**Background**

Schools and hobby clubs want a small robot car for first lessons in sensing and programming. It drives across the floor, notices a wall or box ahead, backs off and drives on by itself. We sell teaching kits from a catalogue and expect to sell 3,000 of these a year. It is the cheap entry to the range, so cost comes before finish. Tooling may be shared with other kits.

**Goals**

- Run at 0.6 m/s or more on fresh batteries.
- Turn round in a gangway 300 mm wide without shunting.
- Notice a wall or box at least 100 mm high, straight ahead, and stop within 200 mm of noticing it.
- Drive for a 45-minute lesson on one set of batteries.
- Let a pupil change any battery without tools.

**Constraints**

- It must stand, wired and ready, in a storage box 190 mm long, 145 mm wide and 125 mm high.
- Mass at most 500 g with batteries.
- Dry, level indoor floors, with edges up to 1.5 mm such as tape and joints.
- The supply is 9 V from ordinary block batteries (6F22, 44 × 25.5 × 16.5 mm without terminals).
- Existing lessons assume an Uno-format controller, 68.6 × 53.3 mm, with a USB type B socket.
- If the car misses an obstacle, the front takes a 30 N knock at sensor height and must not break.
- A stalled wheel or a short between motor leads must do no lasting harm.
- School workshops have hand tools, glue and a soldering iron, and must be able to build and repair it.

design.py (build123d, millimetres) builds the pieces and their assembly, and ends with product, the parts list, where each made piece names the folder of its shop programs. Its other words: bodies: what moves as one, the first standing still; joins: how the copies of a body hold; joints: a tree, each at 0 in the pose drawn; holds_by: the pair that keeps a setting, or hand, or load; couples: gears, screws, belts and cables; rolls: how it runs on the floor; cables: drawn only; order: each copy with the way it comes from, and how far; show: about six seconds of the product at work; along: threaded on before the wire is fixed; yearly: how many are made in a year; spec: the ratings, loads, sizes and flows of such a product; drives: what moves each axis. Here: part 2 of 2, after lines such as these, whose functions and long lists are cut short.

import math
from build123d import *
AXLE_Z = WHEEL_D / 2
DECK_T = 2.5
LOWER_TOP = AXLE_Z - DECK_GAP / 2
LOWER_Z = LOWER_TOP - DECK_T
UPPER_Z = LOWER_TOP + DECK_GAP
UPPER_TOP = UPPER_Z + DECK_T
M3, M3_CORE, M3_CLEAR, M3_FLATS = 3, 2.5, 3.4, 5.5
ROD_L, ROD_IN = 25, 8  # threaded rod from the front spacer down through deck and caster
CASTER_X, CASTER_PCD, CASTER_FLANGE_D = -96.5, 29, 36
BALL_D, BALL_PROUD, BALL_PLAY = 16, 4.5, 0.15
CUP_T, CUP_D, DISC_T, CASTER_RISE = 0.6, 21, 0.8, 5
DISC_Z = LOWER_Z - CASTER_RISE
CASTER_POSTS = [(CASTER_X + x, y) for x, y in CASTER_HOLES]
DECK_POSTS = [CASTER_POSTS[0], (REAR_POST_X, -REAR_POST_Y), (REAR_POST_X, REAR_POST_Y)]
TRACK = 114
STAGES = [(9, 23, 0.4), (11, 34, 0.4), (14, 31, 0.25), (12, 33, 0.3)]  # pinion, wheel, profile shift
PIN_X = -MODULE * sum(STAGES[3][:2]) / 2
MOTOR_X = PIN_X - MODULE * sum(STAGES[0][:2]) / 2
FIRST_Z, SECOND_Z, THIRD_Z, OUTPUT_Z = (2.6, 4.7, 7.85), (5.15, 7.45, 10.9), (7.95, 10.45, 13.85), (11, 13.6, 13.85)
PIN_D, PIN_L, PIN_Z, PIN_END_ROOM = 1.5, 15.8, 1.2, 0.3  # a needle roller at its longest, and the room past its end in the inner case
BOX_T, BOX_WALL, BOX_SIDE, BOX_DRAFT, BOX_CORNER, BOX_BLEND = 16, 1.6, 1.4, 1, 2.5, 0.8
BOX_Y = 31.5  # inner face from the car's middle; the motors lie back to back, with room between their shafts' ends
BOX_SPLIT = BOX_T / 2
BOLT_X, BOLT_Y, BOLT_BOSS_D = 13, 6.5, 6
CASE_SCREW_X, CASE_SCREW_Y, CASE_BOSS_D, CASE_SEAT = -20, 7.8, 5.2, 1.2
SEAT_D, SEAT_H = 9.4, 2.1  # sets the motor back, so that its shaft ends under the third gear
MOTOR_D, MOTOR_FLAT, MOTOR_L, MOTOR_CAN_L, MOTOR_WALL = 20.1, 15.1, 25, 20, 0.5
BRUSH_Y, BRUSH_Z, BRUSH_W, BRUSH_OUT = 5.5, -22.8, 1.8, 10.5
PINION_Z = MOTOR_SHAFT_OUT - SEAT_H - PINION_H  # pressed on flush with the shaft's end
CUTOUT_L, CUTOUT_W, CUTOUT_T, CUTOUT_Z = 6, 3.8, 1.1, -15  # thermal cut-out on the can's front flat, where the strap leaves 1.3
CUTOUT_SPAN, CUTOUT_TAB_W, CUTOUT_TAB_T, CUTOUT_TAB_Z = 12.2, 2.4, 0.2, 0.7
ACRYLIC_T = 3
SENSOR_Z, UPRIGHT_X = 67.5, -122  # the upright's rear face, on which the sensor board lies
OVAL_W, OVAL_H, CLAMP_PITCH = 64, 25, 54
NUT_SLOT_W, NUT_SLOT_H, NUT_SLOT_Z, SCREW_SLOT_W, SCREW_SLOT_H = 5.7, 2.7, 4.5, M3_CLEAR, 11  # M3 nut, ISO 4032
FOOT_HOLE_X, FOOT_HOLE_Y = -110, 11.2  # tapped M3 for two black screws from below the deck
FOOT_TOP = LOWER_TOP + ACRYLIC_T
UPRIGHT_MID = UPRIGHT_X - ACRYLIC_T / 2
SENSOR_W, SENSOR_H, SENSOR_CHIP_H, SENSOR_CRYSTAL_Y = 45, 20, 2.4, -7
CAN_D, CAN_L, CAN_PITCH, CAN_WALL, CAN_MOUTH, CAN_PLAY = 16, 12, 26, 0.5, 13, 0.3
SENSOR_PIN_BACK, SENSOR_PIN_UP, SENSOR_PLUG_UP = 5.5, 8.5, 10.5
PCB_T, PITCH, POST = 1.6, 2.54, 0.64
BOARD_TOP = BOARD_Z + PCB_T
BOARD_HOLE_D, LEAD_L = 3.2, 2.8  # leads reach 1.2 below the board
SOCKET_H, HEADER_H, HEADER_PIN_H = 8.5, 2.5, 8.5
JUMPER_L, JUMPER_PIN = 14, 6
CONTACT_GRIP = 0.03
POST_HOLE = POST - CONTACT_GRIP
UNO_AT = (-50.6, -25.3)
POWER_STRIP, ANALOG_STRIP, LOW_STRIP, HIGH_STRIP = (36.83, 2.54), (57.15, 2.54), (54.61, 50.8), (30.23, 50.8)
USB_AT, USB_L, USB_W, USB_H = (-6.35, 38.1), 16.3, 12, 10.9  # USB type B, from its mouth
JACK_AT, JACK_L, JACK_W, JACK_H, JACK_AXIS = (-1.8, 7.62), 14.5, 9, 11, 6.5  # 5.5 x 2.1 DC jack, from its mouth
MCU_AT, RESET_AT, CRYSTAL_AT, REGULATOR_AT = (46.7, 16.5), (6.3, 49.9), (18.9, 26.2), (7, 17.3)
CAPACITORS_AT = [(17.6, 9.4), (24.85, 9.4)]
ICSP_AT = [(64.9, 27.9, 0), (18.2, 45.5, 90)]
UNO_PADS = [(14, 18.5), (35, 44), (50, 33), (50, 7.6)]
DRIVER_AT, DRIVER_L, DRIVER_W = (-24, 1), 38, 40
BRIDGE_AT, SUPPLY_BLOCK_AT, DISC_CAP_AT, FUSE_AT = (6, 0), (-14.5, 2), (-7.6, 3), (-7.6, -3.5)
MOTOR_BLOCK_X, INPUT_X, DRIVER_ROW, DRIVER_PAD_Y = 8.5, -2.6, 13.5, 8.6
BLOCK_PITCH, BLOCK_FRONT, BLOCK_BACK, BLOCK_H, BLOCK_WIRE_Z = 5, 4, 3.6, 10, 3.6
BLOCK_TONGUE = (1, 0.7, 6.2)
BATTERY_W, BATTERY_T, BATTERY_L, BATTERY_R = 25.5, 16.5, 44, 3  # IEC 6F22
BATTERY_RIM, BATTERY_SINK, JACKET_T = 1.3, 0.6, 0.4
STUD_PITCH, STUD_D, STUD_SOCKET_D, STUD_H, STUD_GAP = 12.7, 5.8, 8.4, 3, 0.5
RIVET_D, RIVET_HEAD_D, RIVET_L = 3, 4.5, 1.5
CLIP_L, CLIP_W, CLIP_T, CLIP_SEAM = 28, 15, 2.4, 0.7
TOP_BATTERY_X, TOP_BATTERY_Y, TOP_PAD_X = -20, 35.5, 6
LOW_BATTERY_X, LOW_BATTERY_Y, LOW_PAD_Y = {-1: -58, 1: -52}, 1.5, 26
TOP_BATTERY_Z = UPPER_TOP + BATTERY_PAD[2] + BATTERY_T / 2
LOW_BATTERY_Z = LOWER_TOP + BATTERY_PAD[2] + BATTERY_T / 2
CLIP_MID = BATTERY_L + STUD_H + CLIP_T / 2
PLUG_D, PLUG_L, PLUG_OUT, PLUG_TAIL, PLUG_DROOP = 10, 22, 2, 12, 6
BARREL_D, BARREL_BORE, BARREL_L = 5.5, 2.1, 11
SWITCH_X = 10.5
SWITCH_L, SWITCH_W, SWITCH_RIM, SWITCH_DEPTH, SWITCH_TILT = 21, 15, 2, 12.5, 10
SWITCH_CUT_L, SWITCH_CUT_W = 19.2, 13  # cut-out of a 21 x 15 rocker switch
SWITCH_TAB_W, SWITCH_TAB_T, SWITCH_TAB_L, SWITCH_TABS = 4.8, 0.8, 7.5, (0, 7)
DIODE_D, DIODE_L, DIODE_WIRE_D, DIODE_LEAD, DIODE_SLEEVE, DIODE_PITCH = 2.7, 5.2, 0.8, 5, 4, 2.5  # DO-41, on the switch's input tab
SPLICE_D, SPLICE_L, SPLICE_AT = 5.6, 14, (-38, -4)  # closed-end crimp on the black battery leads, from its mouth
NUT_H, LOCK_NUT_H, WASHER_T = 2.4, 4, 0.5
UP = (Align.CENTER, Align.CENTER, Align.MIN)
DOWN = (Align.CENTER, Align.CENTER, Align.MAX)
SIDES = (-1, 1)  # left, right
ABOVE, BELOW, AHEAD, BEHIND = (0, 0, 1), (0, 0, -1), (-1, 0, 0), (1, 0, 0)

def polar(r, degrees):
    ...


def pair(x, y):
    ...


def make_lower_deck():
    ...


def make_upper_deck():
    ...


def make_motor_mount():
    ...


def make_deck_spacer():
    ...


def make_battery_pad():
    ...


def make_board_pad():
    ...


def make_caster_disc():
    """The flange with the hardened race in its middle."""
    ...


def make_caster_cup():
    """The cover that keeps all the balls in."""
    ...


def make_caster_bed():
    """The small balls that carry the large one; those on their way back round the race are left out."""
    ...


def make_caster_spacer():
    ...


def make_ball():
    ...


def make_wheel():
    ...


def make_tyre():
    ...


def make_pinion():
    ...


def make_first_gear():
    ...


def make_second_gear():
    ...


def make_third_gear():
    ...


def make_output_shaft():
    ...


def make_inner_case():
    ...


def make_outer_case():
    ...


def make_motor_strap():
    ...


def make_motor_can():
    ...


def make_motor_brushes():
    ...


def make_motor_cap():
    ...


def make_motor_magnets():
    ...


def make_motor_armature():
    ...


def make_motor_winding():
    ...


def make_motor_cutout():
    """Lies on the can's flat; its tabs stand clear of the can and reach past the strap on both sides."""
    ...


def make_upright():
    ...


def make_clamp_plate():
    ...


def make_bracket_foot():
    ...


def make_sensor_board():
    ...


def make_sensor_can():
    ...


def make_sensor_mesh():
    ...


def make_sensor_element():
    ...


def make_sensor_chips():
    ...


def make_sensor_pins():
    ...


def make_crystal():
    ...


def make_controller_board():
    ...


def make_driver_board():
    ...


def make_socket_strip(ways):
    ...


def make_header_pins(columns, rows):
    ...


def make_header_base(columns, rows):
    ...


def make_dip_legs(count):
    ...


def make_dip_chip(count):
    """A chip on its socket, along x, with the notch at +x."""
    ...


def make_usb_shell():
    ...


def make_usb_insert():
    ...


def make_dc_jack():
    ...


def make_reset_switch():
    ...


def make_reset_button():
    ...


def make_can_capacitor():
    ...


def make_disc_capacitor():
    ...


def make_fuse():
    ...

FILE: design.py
def make_terminal_housing(poles):
    """Poles along x; the wires enter from -y."""
    with BuildPart() as housing:
        with BuildSketch(Plane.YZ):
            Polygon((-BLOCK_FRONT, 0), (BLOCK_BACK, 0), (BLOCK_BACK, 6.4), (BLOCK_BACK - 0.9, 6.8), (BLOCK_BACK - 1.2, BLOCK_H), (1.4 - BLOCK_FRONT, BLOCK_H), (-BLOCK_FRONT, 6.4), align=None)
        extrude(amount=poles * BLOCK_PITCH / 2, both=True)
        for end, mode in ((1, Mode.ADD), (-1, Mode.SUBTRACT)):  # tongue and groove, by which blocks are ganged
            with Locations((end * poles * BLOCK_PITCH / 2, BLOCK_BACK - 0.8)):
                Box(*BLOCK_TONGUE, align=UP, mode=mode)
        with GridLocations(BLOCK_PITCH, 0, poles, 1):
            with Locations((0, -BLOCK_FRONT, 1.2)):
                Box(3.8, BLOCK_FRONT + 2.4, 5.2, align=(Align.CENTER, Align.MIN, Align.MIN), mode=Mode.SUBTRACT)
            with Locations((0, 0, 6)):
                Cylinder(1.9, BLOCK_H, align=UP, mode=Mode.SUBTRACT)
            Cylinder(0.5, 1.2, align=UP, mode=Mode.SUBTRACT)
    return housing.part


def make_terminal_clamps(poles):
    with BuildPart() as clamps:
        with GridLocations(BLOCK_PITCH, 0, poles, 1):
            with Locations((0, 0, BLOCK_WIRE_Z + 0.2)):
                Box(3.8, 4.8, 5.2)
            with Locations((0, 0, BLOCK_WIRE_Z)):
                Box(3, 6, 3.2, mode=Mode.SUBTRACT)
            with Locations((0, 0, 1.2)):
                Cylinder(0.5, 1.2 + LEAD_L, align=DOWN)
            with Locations((0, 0, 6.4)):  # slotted screw head
                Cylinder(1.8, 1.8, align=UP)
            with Locations((0, 0, 8.2)):
                Box(4, 0.6, 1.6, mode=Mode.SUBTRACT)
    return clamps.part


def make_jumper_end(male):
    """Single-way 2.54 mm jumper housing, standing on z = 0."""
    with BuildPart() as end:
        Box(PITCH - 0.1, PITCH - 0.1, JUMPER_L, align=UP)
        with Locations((0, 0, JUMPER_L)):
            Cylinder(0.8, 3, align=DOWN, mode=Mode.SUBTRACT)
        with Locations((-PITCH / 2, 0, 4)):  # latch window
            Box(0.9, 1.4, 2.2, mode=Mode.SUBTRACT)
        if male:
            Box(POST, POST, JUMPER_PIN, align=DOWN)
        else:
            Box(POST_HOLE, POST_HOLE, JUMPER_PIN + 0.5, align=UP, mode=Mode.SUBTRACT)
    return end.part


# ---------------------------------------------------------------- supply: a battery stands on z = 0, terminals up
def battery_section(inset):
    with BuildSketch() as section:
        RectangleRounded(BATTERY_W - 2 * inset, BATTERY_T - 2 * inset, BATTERY_R - inset)
    return section.sketch


def make_battery_cells():
    with BuildPart() as cells:  # six flat cells between two end plates
        with BuildSketch(Plane.XY.offset(BATTERY_SINK)):
            add(battery_section(JACKET_T))
        extrude(amount=BATTERY_L - 2 * BATTERY_SINK)
        add([make_battery_terminal(pole) for pole in SIDES], mode=Mode.SUBTRACT)
    return cells.part


def make_battery_jacket():
    with BuildPart() as jacket:
        extrude(battery_section(0), amount=BATTERY_L)
        fillet(jacket.edges().filter_by(Plane.XY), 0.7)
        extrude(battery_section(BATTERY_RIM), amount=BATTERY_L, mode=Mode.SUBTRACT)
        with BuildSketch(Plane.XY.offset(BATTERY_SINK)):
            add(battery_section(JACKET_T))
        extrude(amount=BATTERY_L - 2 * BATTERY_SINK, mode=Mode.SUBTRACT)
        with Locations((-BATTERY_W / 2, 0, BATTERY_L / 2)):  # the jacket's seam
            Box(JACKET_T, 0.4, BATTERY_L - 2 * BATTERY_RIM, mode=Mode.SUBTRACT)
    return jacket.part


def snap_contact(pole, z, way, height, socket):
    """A stud or a socket of a 9 V snap, on the plus (1) or the minus (-1) pole; it stands that way from its rivet at z."""
    with BuildPart() as contact:
        with Locations(facing((pole * STUD_PITCH / 2, 0, z), (1, 0, 0), (0, 0, way))):
            Cylinder((STUD_SOCKET_D if socket else STUD_D) / 2, height, align=UP)
            Cylinder(RIVET_D / 2, RIVET_L, align=DOWN)
            with Locations((0, 0, -RIVET_L)):
                Cylinder(RIVET_HEAD_D / 2, RIVET_L / 3, align=UP)
            if socket:
                with Locations((0, 0, height)):
                    Cylinder((STUD_D - CONTACT_GRIP) / 2, STUD_H - 2 * STUD_GAP + 0.1, align=DOWN, mode=Mode.SUBTRACT)
    return contact.part


def make_battery_terminal(pole):
    return snap_contact(pole, BATTERY_L - BATTERY_SINK, 1, STUD_H + BATTERY_SINK - STUD_GAP, socket=pole < 0)


def make_clip_contact(pole):
    return snap_contact(pole, BATTERY_L + STUD_H, -1, STUD_H - STUD_GAP, socket=pole > 0)


def make_battery_clip():
    with BuildPart() as clip:
        with BuildSketch(Plane.XY.offset(BATTERY_L + STUD_H)):
            RectangleRounded(CLIP_L - 2 * CLIP_SEAM, CLIP_W - 2 * CLIP_SEAM, CLIP_W / 2 - 1 - CLIP_SEAM)
        extrude(amount=CLIP_T)
        fillet(clip.faces().sort_by(Axis.Z)[-1].edges(), CLIP_T - 1)
        with BuildSketch(Plane.XY.offset(BATTERY_L + STUD_H)):  # welded seam of the vinyl cover
            RectangleRounded(CLIP_L, CLIP_W, CLIP_W / 2 - 1)
        extrude(amount=CLIP_SEAM)
        add([make_clip_contact(pole) for pole in SIDES], mode=Mode.SUBTRACT)
    return clip.part


def make_plug_barrel():
    with BuildPart() as barrel:
        Cylinder(BARREL_D / 2, BARREL_L, align=DOWN)
        chamfer(barrel.edges().sort_by(Axis.Z)[0], 0.4)
        Hole(BARREL_BORE / 2)
    return barrel.part


def make_plug_grip():
    """Along z from the barrel's root; the ribbed strain relief droops toward -y."""
    with BuildPart() as grip:
        Cylinder(PLUG_D / 2, PLUG_L, align=UP)
        fillet(grip.edges().filter_by(GeomType.CIRCLE), 0.8)
        with Locations(*[(0, 0, 12.5 + k * 1.1) for k in range(5)]):
            Torus(PLUG_D / 2 + 0.1, 0.35, mode=Mode.SUBTRACT)
        with Locations(Location((0, 0, PLUG_L - 1), (PLUG_DROOP, 0, 0))):
            Cone(4.5, 3, PLUG_TAIL, align=UP)
            with Locations(*[(0, s * 4.2, 3 + k * 2.6) for k in range(3) for s in SIDES]):
                Box(PLUG_D, 4, 1, mode=Mode.SUBTRACT)
            with Locations(*[(s * 4.6, 0, 4.3 + k * 2.6) for k in range(3) for s in SIDES]):
                Box(4, 3.6, 1, mode=Mode.SUBTRACT)
            with Locations((0, 0, PLUG_TAIL)):
                Cylinder(2.1, 3, align=DOWN, mode=Mode.SUBTRACT)
    return grip.part


def make_switch_housing():
    with BuildPart() as housing:
        Box(SWITCH_L, SWITCH_W, SWITCH_RIM, align=UP)
        fillet(housing.edges().filter_by(Axis.Z), 1)
        chamfer(housing.faces().sort_by(Axis.Z)[-1].edges(), 0.5)
        Box(SWITCH_CUT_L - 0.3, SWITCH_CUT_W - 0.3, SWITCH_DEPTH, align=DOWN)
        with BuildSketch(Plane.XZ):  # snap wedges under the deck
            end = SWITCH_CUT_L / 2 - 0.2
            Polygon((end, -DECK_T), (end, -SWITCH_DEPTH * 0.65), (end + 0.75, -DECK_T - 0.1), align=None)
            mirror(about=Plane.YZ)
        extrude(amount=SWITCH_CUT_W * 0.22, both=True)
        with Locations((0, 0, -4.6)):  # well for the rocker
            Box(SWITCH_CUT_L - 2.3, SWITCH_CUT_W - 1.7, SWITCH_L, align=UP, mode=Mode.SUBTRACT)
        with Locations(Location((0, 0, SWITCH_RIM / 2), (90, 0, 0))):
            Cylinder(0.65, SWITCH_CUT_W - 0.8, mode=Mode.SUBTRACT)
    return housing.part


def make_switch_tabs():
    with BuildPart() as tabs:
        with Locations(*[(x, 0, -SWITCH_DEPTH) for x in SWITCH_TABS]):
            Box(SWITCH_TAB_T, SWITCH_TAB_W, SWITCH_TAB_L, align=DOWN)
            with Locations(Location((0, 0, -SWITCH_TAB_L * 0.6), (0, 90, 0))):
                Cylinder(0.7, 2, mode=Mode.SUBTRACT)
    return tabs.part


def make_switch_rocker():
    """About its pivot, level."""
    r, top = SWITCH_CUT_L / 2 - 1.3, SWITCH_RIM + 1.4
    rise = top + r * math.tan(math.radians(SWITCH_TILT))
    with BuildPart() as rocker:
        with BuildSketch(Plane.XZ):
            Circle(r)
            Polygon((0, top), (-r, rise), (-r, -2), (r, -2), (r, rise), align=None, mode=Mode.INTERSECT)
        extrude(amount=SWITCH_CUT_W / 2 - 1, both=True)
        Cylinder(0.6, SWITCH_CUT_W - 0.9, rotation=(90, 0, 0))
    return rocker.part


def make_diode_lead():
    """The cathode's lead, along z from its tip."""
    with BuildPart() as lead:
        Cylinder(DIODE_WIRE_D / 2, DIODE_LEAD, align=UP)
    return lead.part


def make_diode():
    """The body and the shrink sleeve over the anode's joint with the battery lead."""
    with BuildPart() as diode:
        with Locations((0, 0, DIODE_LEAD)):
            Cylinder(DIODE_D / 2, DIODE_L, align=UP)
            Cylinder(DIODE_D / 2 - 0.3, DIODE_L + DIODE_SLEEVE, align=UP)
    return diode.part


def make_splice():
    """Along z from its mouth."""
    r = SPLICE_D / 2
    with BuildPart() as splice:
        with BuildSketch(Plane.XZ):
            Polygon((r - 0.5, 0), (r, 0), (r, 6), (r - 0.8, 8), (r - 0.8, SPLICE_L), (0, SPLICE_L), (0, 6), (r - 0.5, 6), align=None)
            fillet(vertices().sort_by_distance((r, SPLICE_L))[0], 1.2)
        revolve()
    return splice.part


# ---------------------------------------------------------------- standard parts
def pan_screw(d, length, head_d, head_h, point):
    with BuildPart() as screw:
        Cylinder(head_d / 2, head_h, align=UP)
        fillet(screw.edges().sort_by(Axis.Z)[-1], head_h * 0.6)
        Cylinder(d / 2, length - point[0], align=DOWN)
        with Locations((0, 0, -length)):
            Cone(point[1] / 2, d / 2, point[0], align=UP)
        with Locations((0, 0, head_h)):  # cross recess
            for turn in (0, 90):
                Box(d, d / 4, head_h * 1.2, rotation=(0, 0, turn), mode=Mode.SUBTRACT)
    return screw.part


def make_m3_screw(length):
    return pan_screw(3, length, 5.6, 2.4, (0.36, 2.3))


def make_case_screw():
    return pan_screw(2.2, 13, 4.2, 1.8, (1.76, 0.4))


def socket_screw(length, head_d, head_h, rounding, key):
    with BuildPart() as screw:
        Cylinder(head_d / 2, head_h, align=UP)
        fillet(screw.edges().sort_by(Axis.Z)[-1], rounding)
        Cylinder(1.5, length, align=DOWN)
        chamfer(screw.edges().sort_by(Axis.Z)[0], 0.35)
        with BuildSketch(Plane.XY.offset(head_h)):
            RegularPolygon(key / 2, 6, major_radius=False)
        extrude(amount=-key * 0.55, mode=Mode.SUBTRACT)
    return screw.part


def make_front_screw():
    return socket_screw(10, 5.5, 3, 0.3, 2.5)


def make_rear_screw():
    return socket_screw(10, 5.7, 1.65, 1.35, 2)


def make_front_rod():
    with BuildPart() as rod:
        Cylinder(M3 / 2, ROD_L, align=DOWN)
        chamfer(rod.edges().filter_by(GeomType.CIRCLE), 0.35)
    return rod.part


def make_nut():
    with BuildPart() as nut:
        Cylinder(3.2, NUT_H, align=UP)
        chamfer(nut.edges().filter_by(GeomType.CIRCLE), 0.4)
        with BuildSketch():
            RegularPolygon(M3_FLATS / 2, 6, major_radius=False)
        extrude(amount=NUT_H, mode=Mode.INTERSECT)
        Hole(M3 / 2)
    return nut.part


def make_lock_nut():
    with BuildPart() as nut:
        add(make_nut())
        with Locations((0, 0, NUT_H)):  # collar with the nylon ring
            Cone(2.6, 2.2, LOCK_NUT_H - NUT_H, align=UP)
        Hole(1.5)
    return nut.part


def make_washer():
    with BuildPart() as washer:
        Cylinder(3.5, WASHER_T, align=UP)
        Hole(1.6)
    return washer.part


def make_gear_pin():
    with BuildPart() as pin:
        Cylinder(PIN_D / 2, PIN_L, align=UP)
        chamfer(pin.edges().filter_by(GeomType.CIRCLE), 0.15)
    return pin.part


# ---------------------------------------------------------------- places
def facing(origin, x_dir, z_dir):
    return Plane(origin, x_dir, z_dir).location


def drive(side, x=0.0, y=0.0, z=0.0):
    """A place in the frame of the gearbox on that side."""
    return facing((0, side * BOX_Y, AXLE_Z), (1, 0, 0), (0, side, 0)) * Location((x, y, z))


def head(x=0.0, y=0.0, z=0.0):
    """A place in the sensor's frame: z points forward from the board's front."""
    return facing((UPRIGHT_X, 0, SENSOR_Z), (0, -1, 0), (-1, 0, 0)) * Location((x, y, z))


def uno(u, v, turn=0.0, z=0.0):
    """A place on top of the controller."""
    return Location((*UNO_AT, BOARD_TOP), (0, 0, 90)) * Location((u, v, z), (0, 0, turn))


def driver(u, v, turn=0.0, z=0.0):
    """A place on top of the driver."""
    return Location((*DRIVER_AT, BOARD_TOP)) * Location((u, v, z), (0, 0, turn))


def way_of(strip, ways, k):
    """Where way k of a socket strip lies, counted from the USB end."""
    return strip[0] + (k - (ways - 1) / 2) * PITCH, strip[1]


FLIP = Location((0, 0, 0), (180, 0, 0))
CUTOUT = facing((-MOTOR_FLAT / 2, 0, CUTOUT_Z), (0, 1, 0), AHEAD)  # from the motor's axis, in the gearbox's frame
BATTERIES = [*[facing((LOW_BATTERY_X[s], s * LOW_BATTERY_Y, LOW_BATTERY_Z), (1, 0, 0), (0, s, 0)) for s in SIDES],
             *[facing((TOP_BATTERY_X, s * TOP_BATTERY_Y, TOP_BATTERY_Z), (0, 1, 0), (1, 0, 0)) for s in SIDES]]
PLUG = facing(uno(JACK_AT[0] - PLUG_OUT, JACK_AT[1], z=JACK_AXIS).position, (1, 0, 0), (0, -1, 0))
SWITCH = Location((SWITCH_X, 0, UPPER_TOP), (0, 0, -90))
# The diodes lie on either face of the input tab and point forward: right lower, left upper and right upper battery
DIODES = [facing((SWITCH_X + SWITCH_TAB_W / 2 - 1, s * (SWITCH_TAB_T + DIODE_WIRE_D) / 2, UPPER_TOP - SWITCH_DEPTH - SWITCH_TAB_L + 0.75 + k * DIODE_PITCH), (0, 1, 0), AHEAD)
          for k, s in enumerate((1, -1, 1))]
SPLICE = facing((*SPLICE_AT, LOWER_TOP + SPLICE_D / 2), (1, 0, 0), (0, -1, 0))
SUPPLY_BLOCK = driver(*SUPPLY_BLOCK_AT, -90)
MOTOR_BLOCKS = [driver(MOTOR_BLOCK_X, s * DRIVER_ROW, 90 + s * 90) for s in SIDES]
CLAMP_BACK = -PCB_T - SENSOR_CHIP_H - ACRYLIC_T
# Jumper ends on the controller: 5 V, A0, A2, ground (sensor); D7, D6, D5, D4 (driver inputs); ground link
UNO_WAYS = [way_of(POWER_STRIP, 8, 4), way_of(ANALOG_STRIP, 6, 0), way_of(ANALOG_STRIP, 6, 2), way_of(POWER_STRIP, 8, 6),
            *[way_of(LOW_STRIP, 8, k) for k in range(4)], way_of(POWER_STRIP, 8, 5)]
MALE_ENDS = [uno(u, v, -90, SOCKET_H) for u, v in UNO_WAYS]
SENSOR_ENDS = [Location((UPRIGHT_X + SENSOR_PIN_BACK, (k - 1.5) * PITCH, SENSOR_Z + SENSOR_PLUG_UP)) for k in range(4)]
DRIVER_ENDS = [driver(INPUT_X + k * PITCH / 2, s * DRIVER_ROW, 90, HEADER_H) for s, k in ((1, -1), (1, 1), (-1, -1), (-1, 1))]

if __name__ == "__main__":
    nut, washer = make_nut(), make_washer()
    jacket, crystal, strip_8 = make_battery_jacket(), make_crystal(), make_socket_strip(8)

    def copies(piece, places):
        return [place * piece for place in places]

    def both(piece, x=0.0, y=0.0, z=0.0):
        return copies(piece, [drive(s, x, y, z) for s in SIDES])

    def cans(piece):
        return copies(piece, [head(s * CAN_PITCH / 2) for s in SIDES])

    def posts(piece, spots, z, turn=Location()):
        return copies(piece, [Location((x, y, z)) * turn for x, y in spots])

    assembly = Compound(children=[
        Location((0, 0, LOWER_Z)) * make_lower_deck(),  # Lower deck-1
        Location((0, 0, UPPER_Z)) * make_upper_deck(),  # Upper deck-1
        *posts(make_deck_spacer(), DECK_POSTS, LOWER_TOP),  # Deck spacer
        *posts(make_front_screw(), DECK_POSTS[:1], UPPER_TOP + WASHER_T),  # Front screw
        *posts(make_rear_screw(), DECK_POSTS[1:], UPPER_TOP),  # Rear screw
        *posts(washer, DECK_POSTS[1:], LOWER_Z, FLIP),  # Washer
        *posts(make_m3_screw(10), DECK_POSTS[1:], LOWER_Z - WASHER_T, FLIP),  # Bottom screw
        *posts(make_front_rod(), DECK_POSTS[:1], LOWER_TOP + ROD_IN),  # Front rod
        *posts(make_caster_spacer(), CASTER_POSTS, DISC_Z),  # Caster spacer
        Location((CASTER_X, 0, DISC_Z)) * make_caster_disc(),  # Caster disc-1
        Location((CASTER_X, 0, DISC_Z)) * make_caster_cup(),  # Caster cup-1
        Location((CASTER_X, 0, DISC_Z)) * make_caster_bed(),  # Caster bearing balls-1
        Location((CASTER_X, 0, BALL_D / 2)) * make_ball(),  # Caster ball-1
        *posts(washer, CASTER_POSTS[1:], LOWER_TOP),  # Washer
        *posts(make_m3_screw(16), CASTER_POSTS[1:], LOWER_TOP + WASHER_T),  # Caster screw
        *posts(make_lock_nut(), CASTER_POSTS, DISC_Z - DISC_T - CUP_T, FLIP),  # Caster nut
        *both(make_inner_case()),  # Inner case
        *both(make_outer_case()),  # Outer case
        *both(make_gear_pin(), PIN_X, 0, PIN_Z),  # Gear pin
        *both(make_pinion(), MOTOR_X, 0, PINION_Z),  # Pinion
        *both(make_first_gear(), PIN_X, 0, FIRST_Z[0]),  # First gear
        *both(make_second_gear(), 0, 0, SECOND_Z[0]),  # Second gear
        *both(make_third_gear(), PIN_X, 0, THIRD_Z[0]),  # Third gear
        *both(make_output_shaft()),  # Output shaft
        *copies(make_case_screw(), [drive(s, *at, BOX_T - CASE_SEAT) for s in SIDES for at in pair(CASE_SCREW_X, CASE_SCREW_Y)]),  # Case screw
        *both(make_motor_can(), MOTOR_X, 0, -SEAT_H),  # Motor can
        *both(make_motor_cap(), MOTOR_X, 0, -SEAT_H),  # Motor cap
        *both(make_motor_magnets(), MOTOR_X, 0, -SEAT_H),  # Motor magnets
        *both(make_motor_brushes(), MOTOR_X, 0, -SEAT_H),  # Motor brushes
        *both(make_motor_armature(), MOTOR_X, 0, -SEAT_H),  # Motor armature
        *both(make_motor_winding(), MOTOR_X, 0, -SEAT_H),  # Motor winding
        *both(make_motor_strap(), MOTOR_X),  # Motor strap
        *copies(make_motor_cutout(), [drive(s, MOTOR_X) * CUTOUT for s in SIDES]),  # Motor cutout
        *both(make_motor_mount(), BOLT_X, 0, -DECK_T),  # Motor mount
        *copies(make_m3_screw(25), [drive(s, *at, BOX_T) for s in SIDES for at in pair(BOLT_X, BOLT_Y)]),  # Mount screw
        *copies(washer, [drive(s, *at, -DECK_T) * FLIP for s in SIDES for at in pair(BOLT_X, BOLT_Y)]),  # Spring washer
        *copies(nut, [drive(s, *at, -DECK_T - WASHER_T) * FLIP for s in SIDES for at in pair(BOLT_X, BOLT_Y)]),  # Mount nut
        *both(make_wheel(), z=TRACK / 2 - BOX_Y),  # Wheel
        *both(make_tyre(), z=TRACK / 2 - BOX_Y),  # Tyre
        Location((0, 0, LOWER_TOP)) * make_bracket_foot(),  # Bracket foot-1
        head() * make_upright(),  # Upright-1
        Location((UPRIGHT_MID, 0, LOWER_TOP)) * FLIP * make_m3_screw(12),  # Upright screw-1
        Location((UPRIGHT_MID, 0, FOOT_TOP + NUT_SLOT_Z)) * nut,  # Upright nut-1
        head(z=CLAMP_BACK) * make_clamp_plate(),  # Clamp plate-1
        *copies(washer, [head(s * CLAMP_PITCH / 2, 0, ACRYLIC_T) for s in SIDES]),  # Washer
        *copies(make_m3_screw(14), [head(s * CLAMP_PITCH / 2, 0, ACRYLIC_T + WASHER_T) for s in SIDES]),  # Clamp screw
        *copies(nut, [head(s * CLAMP_PITCH / 2, 0, CLAMP_BACK) * FLIP for s in SIDES]),  # Clamp nut
        *posts(washer, DECK_POSTS[:1], UPPER_TOP),  # Washer
        *posts(washer, pair(FOOT_HOLE_X, FOOT_HOLE_Y), LOWER_Z, FLIP),  # Washer
        *posts(make_m3_screw(6), pair(FOOT_HOLE_X, FOOT_HOLE_Y), LOWER_Z - WASHER_T, FLIP),  # Foot screw
        head() * make_sensor_board(),  # Sensor board-1
        *cans(make_sensor_can()),  # Sensor can
        *cans(make_sensor_mesh()),  # Sensor mesh
        *cans(make_sensor_element()),  # Sensor element
        head(0, SENSOR_CRYSTAL_Y) * crystal,  # Sensor crystal-1
        head() * make_sensor_chips(),  # Sensor chips-1
        head() * make_sensor_pins(),  # Sensor pins-1
        *copies(make_board_pad(), [*[uno(u, v, z=UPPER_TOP - BOARD_TOP) for u, v in UNO_PADS], *[driver(BRIDGE_AT[0], s * DRIVER_PAD_Y, z=UPPER_TOP - BOARD_TOP) for s in SIDES]]),  # Board pad
        uno(0, 0, z=-PCB_T) * make_controller_board(),  # Controller board-1
        uno(*USB_AT) * make_usb_shell(),  # USB shell-1
        uno(*USB_AT) * make_usb_insert(),  # USB insert-1
        uno(*JACK_AT) * make_dc_jack(),  # DC jack-1
        *copies(strip_8, [uno(*POWER_STRIP), uno(*LOW_STRIP)]),  # Socket strip 8
        uno(*ANALOG_STRIP) * make_socket_strip(6),  # Socket strip 6-1
        uno(*HIGH_STRIP) * make_socket_strip(10),  # Socket strip 10-1
        uno(*MCU_AT) * make_dip_chip(28),  # Controller chip-1
        uno(*MCU_AT) * make_dip_legs(28),  # Controller chip legs-1
        *copies(make_header_base(2, 3), [uno(*at) for at in ICSP_AT]),  # ICSP base
        *copies(make_header_pins(2, 3), [uno(*at) for at in ICSP_AT]),  # ICSP pins
        uno(*RESET_AT) * make_reset_switch(),  # Reset switch-1
        uno(*RESET_AT) * make_reset_button(),  # Reset button-1
        uno(*CRYSTAL_AT) * crystal,  # Crystal-1
        *copies(make_can_capacitor(), [uno(*at) for at in CAPACITORS_AT]),  # Can capacitor
        driver(0, 0, z=-PCB_T) * make_driver_board(),  # Driver board-1
        driver(*BRIDGE_AT, 180) * make_dip_chip(16),  # Bridge chip-1
        driver(*BRIDGE_AT, 180) * make_dip_legs(16),  # Bridge chip legs-1
        driver(*DISC_CAP_AT) * make_disc_capacitor(),  # Disc capacitor-1
        driver(*FUSE_AT) * make_fuse(),  # Fuse-1
        SUPPLY_BLOCK * make_terminal_housing(3),  # Supply block-1
        SUPPLY_BLOCK * make_terminal_clamps(3),  # Supply clamps-1
        *copies(make_terminal_housing(2), MOTOR_BLOCKS),  # Motor block
        *copies(make_terminal_clamps(2), MOTOR_BLOCKS),  # Motor clamps
        *copies(make_header_base(2, 1), [driver(INPUT_X, s * DRIVER_ROW) for s in SIDES]),  # Input base
        *copies(make_header_pins(2, 1), [driver(INPUT_X, s * DRIVER_ROW) for s in SIDES]),  # Input pins

        *copies(make_jumper_end(True), MALE_ENDS),  # Jumper plug
        *copies(make_jumper_end(False), SENSOR_ENDS + DRIVER_ENDS),  # Jumper socket
        *copies(make_battery_pad(), [*[Location((LOW_BATTERY_X[s], s * LOW_PAD_Y, LOWER_TOP)) for s in SIDES],
                                     *[Location((TOP_PAD_X, s * TOP_BATTERY_Y, UPPER_TOP), (0, 0, 90)) for s in SIDES]]),  # Battery pad
        *copies(jacket, BATTERIES[:2]),  # Lower battery
        *copies(jacket, BATTERIES[2:]),  # Upper battery
        *copies(make_battery_cells(), BATTERIES),  # Battery cells
        *copies(make_battery_terminal(1), BATTERIES),  # Battery plus terminal
        *copies(make_battery_terminal(-1), BATTERIES),  # Battery minus terminal
        *copies(make_battery_clip(), BATTERIES),  # Battery clip
        *copies(make_clip_contact(1), BATTERIES),  # Clip plus contact
        *copies(make_clip_contact(-1), BATTERIES),  # Clip minus contact
        PLUG * make_plug_grip(),  # Plug grip-1
        PLUG * make_plug_barrel(),  # Plug barrel-1
        SWITCH * make_switch_housing(),  # Switch housing-1
        SWITCH * make_switch_tabs(),  # Switch tabs-1
        *copies(make_diode(), DIODES),  # Diode
        *copies(make_diode_lead(), DIODES),  # Diode lead
        SPLICE * make_splice(),  # Splice-1
        SWITCH * Location((0, 0, SWITCH_RIM / 2), (0, -SWITCH_TILT, 0)) * make_switch_rocker(),  # Switch rocker-1
    ])


# ---------------------------------------------------------------- wiring
JUMPER_D, LEAD_D, PLUG_LEAD_D = 1.4, 1.3, 1.6


def spot(place, x=0.0, y=0.0, z=0.0):
    return (place * Location((x, y, z))).position


def wire(d, colour, points, first, last):
    """A wire through points, which leaves in the direction first and arrives in the direction last."""
    points = [Vector(p) for p in points]
    ways = [Vector(first), *[(b - a).normalized() + (c - b).normalized() for a, b, c in zip(points, points[1:], points[2:])], Vector(last)]
    return {"d": d, "finish": f"{colour} plastic", "through": [["frame", [round(v, 2) for v in p], [round(v, 3) for v in w.normalized()]] for p, w in zip(points, ways)]}


def strand(ribbon, k):
    """Wire k of a flat ribbon, whose rows are a point of wire 0 and the direction across."""
    return [Vector(p) + Vector(across).normalized() * (k * JUMPER_D) for p, across in ribbon]


def jumper(colour, start, points, end):
    return wire(JUMPER_D, colour, [spot(start, z=JUMPER_L - 1), *points, spot(end, z=JUMPER_L - 1)], ABOVE, BELOW)


SENSOR_RIBBON = [((-113, -3, 102), (0, 1, 0)), ((-97, -4, 109.5), (0.1, 1, 0)), ((-79, -10, 105), (0.5, 1, 0)), ((-69, -21, 92), (0.7, 0.7, 0)),
                 ((-71, -25, 78), (0.8, 0.6, 0.1)), ((-81, -19, 69.5), (0.9, 0.5, 0.1)), ((-87, -6, 68.5), (1, 0.1, 0))]
SENSOR_TAILS = [[(-84, 6, 75), (-74, 12, 83), (-60, 13, 85)], [(-81, 9, 72), (-71, 20, 79), (-59, 25, 82)],
                [(-80, 10, 70), (-72, 23, 78), (-59, 30, 82)], [(-78, 5, 70.5), (-70, 13, 77), (-59, 17.5, 82)]]
DRIVER_RIBBON = [((-97, 19, 85), (0.3, 1, 0)), ((-84, 13, 92), (0.3, 1, 0.2)), ((-70, 9, 98), (0.1, 1, 0.2)), ((-59, 7, 97), (0, 1, 0)),
                 ((-59, 6, 89), (0, 1, 0)), ((-69, 4, 83.5), (0, 1, 0)), ((-80, 2, 87), (0, 1, 0)), ((-82, 1, 95), (0, 1, 0)),
                 ((-73, 0, 100.5), (0, 1, 0)), ((-58, 0, 95), (0, 1, 0)), ((-45, 0, 88), (0, 1, 0.2))]
DRIVER_TAILS = [[(-35, 3, 82), (-29.5, 11, 77)], [(-34, 4, 83.5), (-27, 11, 78)], [(-36, -2, 86), (-29, -10, 78)], [(-35, -1, 87), (-26.5, -9.5, 78.5)]]


# Ways of the right motor's leads
MOTOR_WAYS = {"red": [(-19.5, 20.5, 55.5), (-27, 23, 52), (-38, 22.5, 52.5), (-45, 21.5, 52.5), (-48.8, 20, 48.5), (-47.3, 18.8, 45.2), (-38, 11, 44.8)],
              "black": [(-15, 20, 57.5), (-22.5, 22.5, 57.5), (-30, 27.5, 53.5), (-45, 25.5, 54), (-49.2, 22.3, 48.5), (-45, 21, 45.2), (-38, 18.5, 43.5)]}
PLUG_WAYS = {"red": [(-35.5, -45, 34), (-36, -39, 40), (-44, -39.5, 44.5), (-51, -55, 45), (-56, -64.5, 50.5)],
             "black": [(-33.5, -46.5, 34.5), (-32.5, -40, 40.5), (-41, -39.5, 45), (-48.5, -54.5, 42.5), (-54, -65, 51)]}
# Ways of the motor rail between the decks
SWITCHED_WAY = [(2, -6.5, 35), (-6, -1.5, 42), (-19, 0, 44.3), (-31, 1, 44.8), (-42, 7, 45.2), (-47.3, 11, 47), (-48.3, 8.5, 53), (-47.5, 2, 56)]
PLUS_WAYS = [[(-33, 44.5, 33), (-33.5, 30, 29), (-33, 10, 25.3), (-27, 1.4, 25), (-13, 1.2, 25.2), (-7, 0.8, 28)],
             [(27.5, -32, 43), (21, -19, 36), (10, -14, 33), (-1, -12, 32), (-6.5, -6, 32)],
             [(27.5, 34, 43), (21, 19, 37), (10, 14, 35), (-1, 12, 34.5), (-6.5, 6, 34.5)]]
MINUS_WAYS = [[(-33.5, 47.5, 35.5), (-35.5, 32, 31), (-36.5, 15, 26.5)],
              [(27.5, -35, 42), (21, -19.5, 33), (10, -12, 27), (-3, -3.5, 25.5), (-13, -1, 25), (-27, -0.6, 25), (-33.5, 1, 25.2)],
              [(27.5, 31.5, 41), (21, 17.5, 33), (10, 9, 27), (-3, 3.5, 26.3), (-9, 2.6, 26.3), (-15, 0, 26.8), (-27, 0.6, 26.7), (-33.5, 1.8, 27)]]
RETURN_WAY = [(-37.5, 2, 29), (-37, 6.5, 35), (-37.5, 11.5, 41.5), (-41.5, 12.8, 43.3), (-45.7, 13, 44.8), (-46.4, 12.9, 48.5), (-46.8, 10.5, 52.5), (-46, 5.5, 56)]
# Links from the controller's power strip to the supply block
GROUND_LINK_WAY = [(-49.5, 15, 80), (-45.5, 13, 75), (-47, 8, 65), (-46, 4, 59.5)]
LOGIC_LINK_WAY = [(-45, 16, 53), (-44, 19.5, 60), (-45.5, 17.5, 64.5), (-47, 12.5, 65), (-45.5, 8, 60.5)]


def motor_leads(side):
    """From the driver's block along the deck and down through its hole: red to the upper brush tab, black through the cut-out to the lower one."""
    tabs = [spot(drive(side, MOTOR_X, side * k * BRUSH_Y), -BRUSH_OUT, 0, BRUSH_Z + BRUSH_W / 2 - SEAT_H) for k in SIDES]
    cutout = [spot(drive(side, MOTOR_X) * CUTOUT, side * k * BRUSH_Y, 0, CUTOUT_TAB_Z) for k in SIDES]
    leads = []
    for k, colour, end, last in ((-1, "red", tabs[0], BEHIND), (1, "black", cutout[0], (1, 0, -0.3))):
        start = spot(MOTOR_BLOCKS[side > 0], -side * k * BLOCK_PITCH / 2, -1, BLOCK_WIRE_Z)
        leads.append(wire(LEAD_D, colour, [start, *[(x, side * y, z) for x, y, z in MOTOR_WAYS[colour]], end], (0, side, 0), last))
    leads.append(wire(LEAD_D, "black", [cutout[1], (-29.3, side * 12, AXLE_Z - BRUSH_Y), tabs[1]], (-1, -side, 0), (0, -side, 0)))
    return leads


def plug_leads():
    """From the left lower battery's clip, round under the upper deck, to the barrel plug."""
    tail = PLUG * Location((0, 0, PLUG_L - 1), (PLUG_DROOP, 0, 0))
    return [wire(PLUG_LEAD_D, colour, [spot(BATTERIES[0], CLIP_L / 2 - 1, k, CLIP_MID), *PLUG_WAYS[colour], spot(tail, k * PLUG_LEAD_D / 2, 0, PLUG_TAIL - 1)], BEHIND, (0, 1, 0.7))
            for k, colour in ((-1, "red"), (1, "black"))]


def supply_leads():
    """Three batteries feed the motors: each plus through its own diode to the rocker switch, each minus to the splice; one pair goes on to the driver."""
    tab_out = spot(SWITCH, SWITCH_TABS[1], 0, -SWITCH_DEPTH - SWITCH_TAB_L * 0.6)
    plus, minus, logic = [spot(SUPPLY_BLOCK, k * BLOCK_PITCH, -1, BLOCK_WIRE_Z) for k in (1, 0, -1)]
    crimp = [spot(SPLICE, *polar(1, a), 6) for a in (225, 315, 45, 135)]
    leads = [wire(LEAD_D, "red", [tab_out, *SWITCHED_WAY, plus], AHEAD, BEHIND), wire(LEAD_D, "black", [crimp[3], *RETURN_WAY, minus], (0, 1, 0), BEHIND)]
    for n, (clip, diode, red, black, end) in enumerate(zip(BATTERIES[1:], DIODES, PLUS_WAYS, MINUS_WAYS, crimp)):
        starts, way = [spot(clip, *((k, 1 - CLIP_W / 2) if n else (CLIP_L / 2 - 1, k)), CLIP_MID) for k in (1, -1)], BELOW if n else BEHIND
        leads.append(wire(LEAD_D, "red", [starts[0], *red, spot(diode, z=DIODE_LEAD + DIODE_L + DIODE_SLEEVE - 1)], way, BEHIND))
        leads.append(wire(LEAD_D, "black", [starts[1], *black, end], way, (0, -1, 0)))
    leads.append(wire(JUMPER_D, "black", [spot(MALE_ENDS[8], z=JUMPER_L - 1), *GROUND_LINK_WAY, minus + Vector(0, 0, LEAD_D * 0.6)], ABOVE, BEHIND))
    five_volts = uno(*UNO_WAYS[0], z=JUMPER_D / 4 - LEAD_L).position  # the logic link is soldered to this pin's tail, under the board
    leads.append(wire(JUMPER_D, "#c79ae0", [five_volts, *LOGIC_LINK_WAY, logic], BEHIND, BEHIND))
    return leads


# ---------------------------------------------------------------- product
def made(folder, material, finish, **more):
    return {"folder": folder, "material": material, "finish": finish, **more}


def unit(name, *parts):
    """The pieces of one bought unit: name, material, finish, grams."""
    return {piece: {"bought": name, "material": material, "finish": finish, "grams": grams} for piece, material, finish, grams in parts}


def names(piece, *numbers):
    return [f"{piece}-{n}" for n in numbers]


def put(pieces, way=None, travel=30):
    return {"put": pieces, "from": list(way), "travel": travel} if way else {"put": pieces}


DRIVES = [(1, -1, "left"), (2, 1, "right")]
MOTOR_PARTS = ["Motor can", "Motor cap", "Motor magnets", "Motor brushes", "Motor armature", "Motor winding"]
SENSOR_PARTS = ["Sensor board-1", "Sensor crystal-1", "Sensor chips-1", "Sensor pins-1", *[c for p in ("Sensor can", "Sensor mesh", "Sensor element") for c in names(p, 1, 2)]]
UNO_PARTS = [["USB shell-1", "USB insert-1"], ["DC jack-1"], ["Socket strip 8-1"], ["Socket strip 8-2"], ["Socket strip 6-1"], ["Socket strip 10-1"],
             ["Controller chip-1", "Controller chip legs-1"], ["ICSP pins-1", "ICSP base-1"], ["ICSP pins-2", "ICSP base-2"], ["Reset switch-1", "Reset button-1"],
             ["Crystal-1"], ["Can capacitor-1"], ["Can capacitor-2"]]
DRIVER_PARTS = [["Bridge chip-1", "Bridge chip legs-1"], ["Disc capacitor-1"], ["Fuse-1"], ["Supply clamps-1", "Supply block-1"],
                *[[f"Motor clamps-{n}", f"Motor block-{n}"] for n in (1, 2)], *[[f"Input pins-{n}", f"Input base-{n}"] for n in (1, 2)]]
POLES = ("plus", "minus")
JACKETS = names("Lower battery", 1, 2) + names("Upper battery", 1, 2)
STRIPS = ["Socket strip 8-1", "Socket strip 6-1", "Socket strip 6-1", "Socket strip 8-1", *["Socket strip 8-2"] * 4, "Socket strip 8-1"]
HEADERS = [*["Sensor pins-1"] * 4, *["Input pins-2"] * 2, *["Input pins-1"] * 2]
# Each joint of a drive: its name, its place along x, its gear
TRAIN = [("wheel", 0, "Output shaft"), ("third gear", PIN_X, "Third gear"), ("second gear", 0, "Second gear"), ("first gear", PIN_X, "First gear"), ("rotor", MOTOR_X, "Pinion")]


def gear_motor_steps(n, side):
    """The outer case lies open side up, and each gear goes onto an axle that already stands in it."""
    out, inward, two = (0, side, 0), (0, -side, 0), (2 * n - 1, 2 * n)
    return [put([f"Outer case-{n}"]), *[put([f"{p}-{n}"], inward) for p in ("Gear pin", "Output shaft", "Third gear", "Second gear", "First gear", "Inner case")],
            put(names("Case screw", *two), out), put([f"@motor {n}"], inward), put([f"Motor strap-{n}"], inward, 35),
            put(names("Mount screw", *two), out), put([f"Motor mount-{n}"], inward), put(names("Spring washer", *two), inward), put(names("Mount nut", *two), inward)]


def battery_steps(n, out):
    return [put([f"Battery pad-{n}"], ABOVE), put([JACKETS[n - 1], f"Battery cells-{n}", *[f"Battery {p} terminal-{n}" for p in POLES]], ABOVE),
            put([f"Battery clip-{n}", *[f"Clip {p} contact-{n}" for p in POLES]], out, 15)]


product = {
    "name": "Obstacle-avoiding robot car",
    "yearly": 3000,
    "pieces": {
        "Lower deck": made("lower_deck", "MDF", "MDF"),
        "Upper deck": made("upper_deck", "MDF", "MDF"),
        "Motor mount": made("motor_mount", "MDF", "MDF"),
        "Deck spacer": made("deck_spacer", "PA6", "white plastic"),
        "Wheel": made("wheel", "ABS", "#e22b38 plastic"),
        "Tyre": made("tyre", "rubber NR", "black rubber"),
        "Inner case": made("inner_case", "ABS", "#f0be0a plastic"),
        "Outer case": made("outer_case", "ABS", "#f0be0a plastic"),
        "Pinion": made("pinion", "PA6", "white plastic"),
        "First gear": made("first_gear", "acetal (POM)", "white plastic"),
        "Second gear": made("second_gear", "acetal (POM)", "white plastic"),
        "Third gear": made("third_gear", "acetal (POM)", "white plastic"),
        "Output shaft": made("output_shaft", "PA6", "white plastic"),
        "Motor strap": made("motor_strap", "PP", "clear", flexible=True),
        "Bracket foot": made("bracket_foot", "acrylic", "#0c0c0e plastic"),
        "Upright": made("upright", "acrylic", "#0c0c0e plastic"),
        "Clamp plate": made("clamp_plate", "acrylic", "#0c0c0e plastic"),
        "Battery pad": made("battery_pad", "foam", "white plastic"),
        "Board pad": made("board_pad", "foam", "white plastic"),
        "Controller board": made("controller_board", "FR4", "#123a78 plastic"),
        "Driver board": made("driver_board", "FR4", "#2f8f5b plastic"),
        "Front screw": {"bought": "ISO4762 M3x10", "finish": "zinc steel"},
        "Rear screw": {"bought": "ISO7380 M3x10", "finish": "zinc steel"},
        "Bottom screw": {"bought": "ISO7045 M3x10"},
        "Front rod": {"bought": "ROD M3x25", "finish": "brass"},
        "Foot screw": {"bought": "ISO7045 M3x6", "finish": "blackened steel"},
        "Caster screw": {"bought": "ISO7045 M3x16"},
        "Upright screw": {"bought": "ISO7045 M3x12"},
        "Clamp screw": {"bought": "ISO7045 M3x14"},
        "Mount screw": {"bought": "ISO7045 M3x25"},
        "Case screw": {"bought": "TAPPING 2.2x13"},
        "Caster nut": {"bought": "ISO10511 M3"},
        **{f"{use} nut": {"bought": "ISO4032 M3"} for use in ("Mount", "Clamp")},  # the clamp nuts go on finger-tight: the plate is their spring
        "Spring washer": {"bought": "DIN137 M3"},
        "Upright nut": {"bought": "ISO4032 M3", "finish": "brass"},
        "Washer": {"bought": "ISO7089 M3"},
        **unit("needle roller NRB 1.5 x 15.8, flat ends, hardened and ground, length h13 to DIN 5402-3", ("Gear pin", "bearing steel", "steel", 0.22)),
        "Caster spacer": {"bought": "hexagon standoff M3 x 5, female-female, 5.5 across flats, brass", "material": "brass", "finish": "brass", "grams": 0.88,
                          "threads": [{"male": False, "d": M3, "pitch": 0.5, "from": [0, 0, 0], "to": [0, 0, CASTER_RISE]}]},
        **unit("ball castor 16, flange 36 with 3 screws, steel ball on a greased bed of small balls, 10 kg",
               ("Caster disc", "hardened steel", "zinc steel", 7.5), ("Caster cup", "steel", "zinc steel", 6), ("Caster bearing balls", "bearing steel", "chrome", 0.5),
               ("Caster ball", "bearing steel", "chrome", 16.8)),
        **unit("brushed DC motor size 130, 3-9 V, 12500 rpm, 0.0036 N m and 1 A stalled at 6 V, knurled shaft 2 x 9.4",
               ("Motor can", "steel", "zinc steel", 5.5), ("Motor cap", "pa66", "black plastic", 1), ("Motor magnets", "ferrite", "dark grey plastic", 4),
               ("Motor brushes", "phosphor bronze", "copper", 0.1), ("Motor armature", "steel", "steel", 4.3), ("Motor winding", "copper", "copper", 2)),
        **unit("thin thermal cut-out as used in battery packs, opens at 77 C, self-resetting, 9 V DC", ("Motor cutout", "pbt", "black plastic", 0.1)),
        **unit("ultrasonic distance sensor module HC-SR04, 5 V 15 mA, 40 kHz",
               ("Sensor board", "FR4", "#14508c plastic", 3), ("Sensor can", "aluminium", "aluminium", 1.3), ("Sensor mesh", "steel", "#1c1c1e paint", 0.2),
               ("Sensor element", "piezo ceramic", "dark grey plastic", 0.5), ("Sensor crystal", "steel", "nickel", 0.5), ("Sensor chips", "epoxy", "black plastic", 0.6),
               ("Sensor pins", "brass", "tin", 0.2)),
        **unit("USB type B socket, right angle", ("USB shell", "brass", "nickel", 2.2), ("USB insert", "pbt", "white plastic", 1)),
        **unit("DC jack 5.5 x 2.1 for boards, 2.5 A", ("DC jack", "pbt", "black plastic", 1.4)),
        **{k: v for n in (6, 8, 10) for k, v in unit(f"pin socket 1 x {n}, 2.54 mm", (f"Socket strip {n}", "pbt", "black plastic", 0.07 * n)).items()},
        **unit("microcontroller ATmega328P-PU on a DIP-28 socket", ("Controller chip", "epoxy", "#17171a plastic", 3.2), ("Controller chip legs", "copper", "tin", 0.5)),
        **unit("dual H-bridge L293B on a DIP-16 socket, 1 A a channel, 2 A peak, with thermal shutdown", ("Bridge chip", "epoxy", "#17171a plastic", 1.8), ("Bridge chip legs", "copper", "tin", 0.3)),
        **unit("pin header 2 x 3, 2.54 mm", ("ICSP base", "pbt", "black plastic", 0.15), ("ICSP pins", "brass", "gold", 0.2)),
        **unit("pin header 1 x 2, 2.54 mm", ("Input base", "pbt", "black plastic", 0.05), ("Input pins", "brass", "gold", 0.07)),
        **unit("tact switch 6 x 6, surface mount", ("Reset switch", "steel", "#6a6a6c plastic", 0.25), ("Reset button", "pa66", "#d8323c plastic", 0.02)),
        **unit("crystal 16 MHz HC-49/S", ("Crystal", "steel", "nickel", 0.5)),
        **unit("electrolytic capacitor 47 uF 25 V, 6.3 x 5.4", ("Can capacitor", "aluminium", "aluminium", 0.3)),
        **unit("ceramic disc capacitor 100 nF 50 V", ("Disc capacitor", "ceramic", "#a8442c plastic", 0.15)),
        **unit("resettable fuse, surface mount 1812, holds 0.75 A, opens from 1.5 A, 24 V", ("Fuse", "epoxy", "#1f5c3c plastic", 0.05)),
        **unit("terminal block, 3 poles, pcb 5.00 mm, 10 A", ("Supply block", "pa66", "#3cb371 plastic", 0.8), ("Supply clamps", "brass", "tin", 1.8)),
        **unit("terminal block, 2 poles, pcb 5.00 mm, 10 A", ("Motor block", "pa66", "#3cb371 plastic", 0.5), ("Motor clamps", "brass", "tin", 1.2)),
        **unit("jumper wire end, male plug 2.54 mm", ("Jumper plug", "pa66", "black plastic", 0.15)),
        **unit("jumper wire end, female socket 2.54 mm", ("Jumper socket", "pa66", "black plastic", 0.15)),
        **unit("steel-jacketed zinc carbon block battery, 9 V 0.35 Ah, size 6F22", ("Lower battery", "steel", "#ececf2 paint", 6), ("Upper battery", "steel", "#0b46c8 paint", 6),
               ("Battery cells", "zinc carbon cells", "#1b1b19 plastic", 29), *[(f"Battery {p} terminal", "nickel steel", "nickel", 0.5) for p in POLES]),
        **unit("9 V snap clip with leads", ("Battery clip", "pvc", "#1590e0 plastic", 1.2), *[(f"Clip {p} contact", "nickel steel", "nickel", 0.4) for p in POLES]),
        **unit("DC plug 5.5 x 2.1 with strain relief, centre plus", ("Plug grip", "pvc", "black plastic", 2.5), ("Plug barrel", "brass", "nickel", 1.5)),
        **unit("snap-in rocker switch KCD1-101 with tall red rocker, 6 A", ("Switch housing", "pa66", "black plastic", 2.3), ("Switch tabs", "brass", "tin", 0.5),
               ("Switch rocker", "pa66", "#e22b38 plastic", 0.9)),
        **unit("Schottky diode 1N5819, 1 A 40 V, DO-41", ("Diode", "epoxy", "black plastic", 0.25), ("Diode lead", "copper", "tin", 0.02)),
        **unit("closed-end crimp splice CE1, 0.5 to 1.75 mm2", ("Splice", "pa66", "white plastic", 0.4)),
    },
    "bodies": {
        "frame": ["Lower deck-1"],
        **{f"{side} wheel": [f"Output shaft-{n}", f"Wheel-{n}", f"Tyre-{n}"] for n, _, side in DRIVES},
        **{f"{side} {joint}": [f"{gear}-{n}"] for n, _, side in DRIVES for joint, _, gear in TRAIN[1:4]},
        **{f"{side} rotor": [f"Motor armature-{n}", f"Motor winding-{n}", f"Pinion-{n}"] for n, _, side in DRIVES},
        "ball": ["Caster ball-1"],
        "rocker": ["Switch rocker-1"],
    },
    "joins": [
        *[join for n in (1, 2) for join in ([f"Wheel-{n}", f"Output shaft-{n}", "press"], [f"Tyre-{n}", f"Wheel-{n}", "press"],
                                            [f"Pinion-{n}", f"Motor armature-{n}", "press"], [f"Motor strap-{n}", f"Inner case-{n}", "snap"],
                                            [f"Gear pin-{n}", f"Outer case-{n}", "press"], [f"Motor mount-{n}", "Lower deck-1", "glue"],
                                            [f"Motor cutout-{n}", f"Motor can-{n}", "glue"])],
        *[[parts[0], "Controller board-1", "solder"] for parts in UNO_PARTS],
        *[[parts[0], "Driver board-1", "solder"] for parts in DRIVER_PARTS],
        # The pads are self-adhesive tape. A spent lower battery is twisted off by a thumb on its outer end and slid out sideways;
        # the new one goes in with its pad on, 4 mm of headroom, and is pressed down
        *[[f"Board pad-{n}", other, "glue"] for n, board in enumerate(["Controller board-1"] * len(UNO_PADS) + ["Driver board-1"] * 2, 1) for other in (board, "Upper deck-1")],
        *[[f"Battery pad-{n}", other, "glue"] for n, cell in enumerate(JACKETS, 1) for other in (cell, "Lower deck-1" if n < 3 else "Upper deck-1")],
        *[[f"{header} base-{n}", f"{header} pins-{n}", "press"] for header in ("ICSP", "Input") for n in (1, 2)],
        # Clips, jumper ends and the barrel plug grip by sprung contacts and are pulled off by hand
        *[[f"Clip {p} contact-{n}", f"Battery {p} terminal-{n}", "press"] for n in range(1, 5) for p in POLES],
        *[[f"Jumper plug-{n}", strip, "press"] for n, strip in enumerate(STRIPS, 1)],
        *[[f"Jumper socket-{n}", header, "press"] for n, header in enumerate(HEADERS, 1)],
        ["Plug barrel-1", "DC jack-1", "press"],
        *[[lead, "Switch tabs-1", "solder"] for lead in names("Diode lead", 1, 2, 3)],
        ["Switch housing-1", "Upper deck-1", "snap"],
    ],
    "joints": [
        *[{"name": f"{side} {joint}", "type": "hinge", "on": "frame", "moves": f"{side} {joint}", "at": [x, s * (BOX_Y + BOX_SPLIT), AXLE_Z], "axis": [0, -1, 0]}
          for _, s, side in DRIVES for joint, x, _ in TRAIN],
        # The ball rolls without end in every direction
        {"name": "caster", "type": "ball", "on": "frame", "moves": "ball", "at": [CASTER_X, 0, BALL_D / 2], "axis": [0, -1, 0], "range": [-180, 180]},
        {"name": "switch", "type": "hinge", "on": "frame", "moves": "rocker", "at": [SWITCH_X, 0, UPPER_TOP + SWITCH_RIM / 2], "axis": [1, 0, 0],
         "range": [0, 2 * SWITCH_TILT], "holds_by": ["Switch rocker-1", "Switch housing-1"]},
    ],
    "couples": [{"follows": f"{side} {fast[0]}", "drive": f"{side} {slow[0]}", "ratio": -wheel / pinion, "between": [f"{fast[2]}-{n}", f"{slow[2]}-{n}"]}
                for n, _, side in DRIVES for slow, fast, (pinion, wheel, _) in zip(TRAIN, TRAIN[1:], STAGES[::-1])],
    # Through the gears (70%) the rated torque takes 0.3 A and the peak 0.68 A, which fresh batteries give one motor at a time; the tyres slip at 0.04 N m.
    "drives": [{"joint": f"{side} wheel", "by": [f"Motor can-{n}", f"Motor armature-{n}"], "rated": 0.025, "peak": 0.08, "speed": 1200} for n, _, side in DRIVES],
    "rolls": {"along": [-1, 0, 0], "wheels": [*[[f"{side} wheel", f"Tyre-{n}"] for n, _, side in DRIVES], ["caster.turn", "Caster ball-1"]]},
    # Motor rail: three 9 V batteries, 4.3 ohm together; 0.35 A running, 0.65 A with one motor stalled, 0.85 A with both, 1.1 A for a moment when one reverses.
    # Each red lead has its own diode (1 A), so that no battery charges another and a loose or reversed clip draws nothing; then come the rocker switch (6 A),
    # the supply block's left pole and the driver's resettable fuse (holds 0.75 A), which is meant to open on a short. The black leads meet in the splice and go to the middle pole.
    # The bridge bears 1 A a channel, 2 A for a moment, has a clamp diode from each output to each rail, and shuts itself down if a jam overheats it.
    # Each motor's black lead runs through the thermal cut-out on its can, which opens at 77 C if one wheel is held; with both held it stays closed, at about 69 C.
    # Controller rail: the left lower battery, 9 V 0.12 A, through the barrel plug; the controller's regulator gives 5 V to the sensor (15 mA).
    # Driver logic and enables: 5 V 70 mA from the controller by the violet link to the right pole, apart from the sagging motor rail; the black link joins the grounds.
    # Left motor: bridge outputs 1 and 2, left block, red and black leads; inputs from D5 (green) and D4 (blue).
    # Right motor: bridge outputs 3 and 4, right block, red and black leads; inputs from D7 (orange) and D6 (yellow).
    # Sensor: violet 5 V, grey trigger from A0, white echo to A2, black ground. The rocker switch stops both drives; pulling the plug stops the controller.
    "cables": [
        *[jumper(colour, SENSOR_ENDS[k], strand(SENSOR_RIBBON, k) + SENSOR_TAILS[k], MALE_ENDS[k]) for k, colour in enumerate(("#c79ae0", "#a9a9b2", "white", "black"))],
        *[jumper(colour, MALE_ENDS[4 + k], strand(DRIVER_RIBBON, k) + DRIVER_TAILS[k], DRIVER_ENDS[k]) for k, colour in enumerate(("#ff7f50", "#ece83c", "#00a884", "#1060d0"))],
        *motor_leads(-1), *motor_leads(1), *plug_leads(), *supply_leads(),
    ],
    # Motor, switch and battery leads are soldered on and threaded through the upper deck before it is screwed down.
    # The violet link is soldered under the controller before that is stuck down.
    "order": [
        *[{"group": f"motor {n}", "steps": [put([f"{p}-{n}" for p in MOTOR_PARTS]), put([f"Pinion-{n}"], (0, s, 0)), put([f"Motor cutout-{n}"], AHEAD, 15)]} for n, s, _ in DRIVES],
        *[{"group": f"{side} gear motor", "steps": gear_motor_steps(n, s)} for n, s, side in DRIVES],
        *[{"group": f"{side} road wheel", "steps": [put([f"Wheel-{n}"]), put([f"Tyre-{n}"], (0, s, 0), 15)]} for n, s, side in DRIVES],
        {"group": "controller", "steps": [put(["Controller board-1"]), *[put(parts, ABOVE, 15) for parts in UNO_PARTS]]},
        {"group": "driver", "steps": [put(["Driver board-1"]), *[put(parts, ABOVE, 15) for parts in DRIVER_PARTS]]},
        {"group": "sensor head", "steps": [put(["Upright-1"]), put(SENSOR_PARTS, BEHIND), put(["Clamp plate-1"], BEHIND), put(names("Washer", 5, 6), AHEAD),
                                           put(names("Clamp screw", 1, 2), AHEAD), put(names("Clamp nut", 1, 2), BEHIND), put(["Upright nut-1"], AHEAD)]},
        {"group": "front post", "steps": [put(["Deck spacer-1"]), put(["Front rod-1"], BELOW)]},
        {"group": "upper deck", "steps": [put(["Upper deck-1"]), put(["Switch housing-1", "Switch tabs-1", "Switch rocker-1"], ABOVE),
                                          *[put([f"Diode lead-{n}", f"Diode-{n}"], AHEAD, 10) for n in (1, 2, 3)]]},
        put(["Lower deck-1"]), put(["Bracket foot-1"], ABOVE), put(names("Washer", 8, 9), BELOW), put(names("Foot screw", 1, 2), BELOW),
        put(["@front post"], ABOVE), put(["Caster spacer-1"], BELOW),
        *[step for n in (1, 2) for step in (put([f"Washer-{n + 2}"], ABOVE), put([f"Caster screw-{n}"], ABOVE), put([f"Caster spacer-{n + 1}"], BELOW))],
        put(["Caster disc-1", "Caster cup-1", "Caster bearing balls-1", "Caster ball-1"], BELOW), put(names("Caster nut", 1, 2, 3), BELOW),
        *[step for n in (1, 2) for step in (put([f"Deck spacer-{n + 1}"], ABOVE), put([f"Washer-{n}"], BELOW), put([f"Bottom screw-{n}"], BELOW))],
        put(["@left gear motor"], ABOVE), put(["@right gear motor"], ABOVE), put(["Splice-1"], ABOVE),
        *battery_steps(1, (0, -1, 0)), *battery_steps(2, (0, 1, 0)),
        put(["@upper deck"], ABOVE), put(["Washer-7"], ABOVE), put(["Front screw-1", *names("Rear screw", 1, 2)], ABOVE),
        put(["@sensor head"], ABOVE, 40), put(["Upright screw-1"], BELOW),
        put(names("Board pad", *range(1, len(UNO_PADS) + 3)), ABOVE), put(["@controller"], ABOVE, 40), put(["@driver"], ABOVE),
        *battery_steps(3, BEHIND), *battery_steps(4, BEHIND),
        *[put([c], ABOVE) for c in names("Jumper plug", *range(1, 10)) + names("Jumper socket", *range(1, 9))],
        put(["Plug grip-1", "Plug barrel-1"], (0, -1, 0)),
        *[put([f"@{side} road wheel"], (0, s, 0)) for _, s, side in DRIVES],
    ],
    "show": [{"move": {"switch": 2 * SWITCH_TILT}, "seconds": 0.5}, {"move": {"roll": 240}, "seconds": 2}, {"move": {"roll": 240}, "seconds": 0.3},
             {"move": {"roll": 100}, "seconds": 1.2}, {"move": {"roll": 340}, "seconds": 2}],
    "spec": {"grams": 410, "volts": 9, "loads": [{"on": "Upright-1", "newtons": 30, "way": list(BEHIND), "at": [UPRIGHT_X - ACRYLIC_T, 0, SENSOR_Z]}]},
}
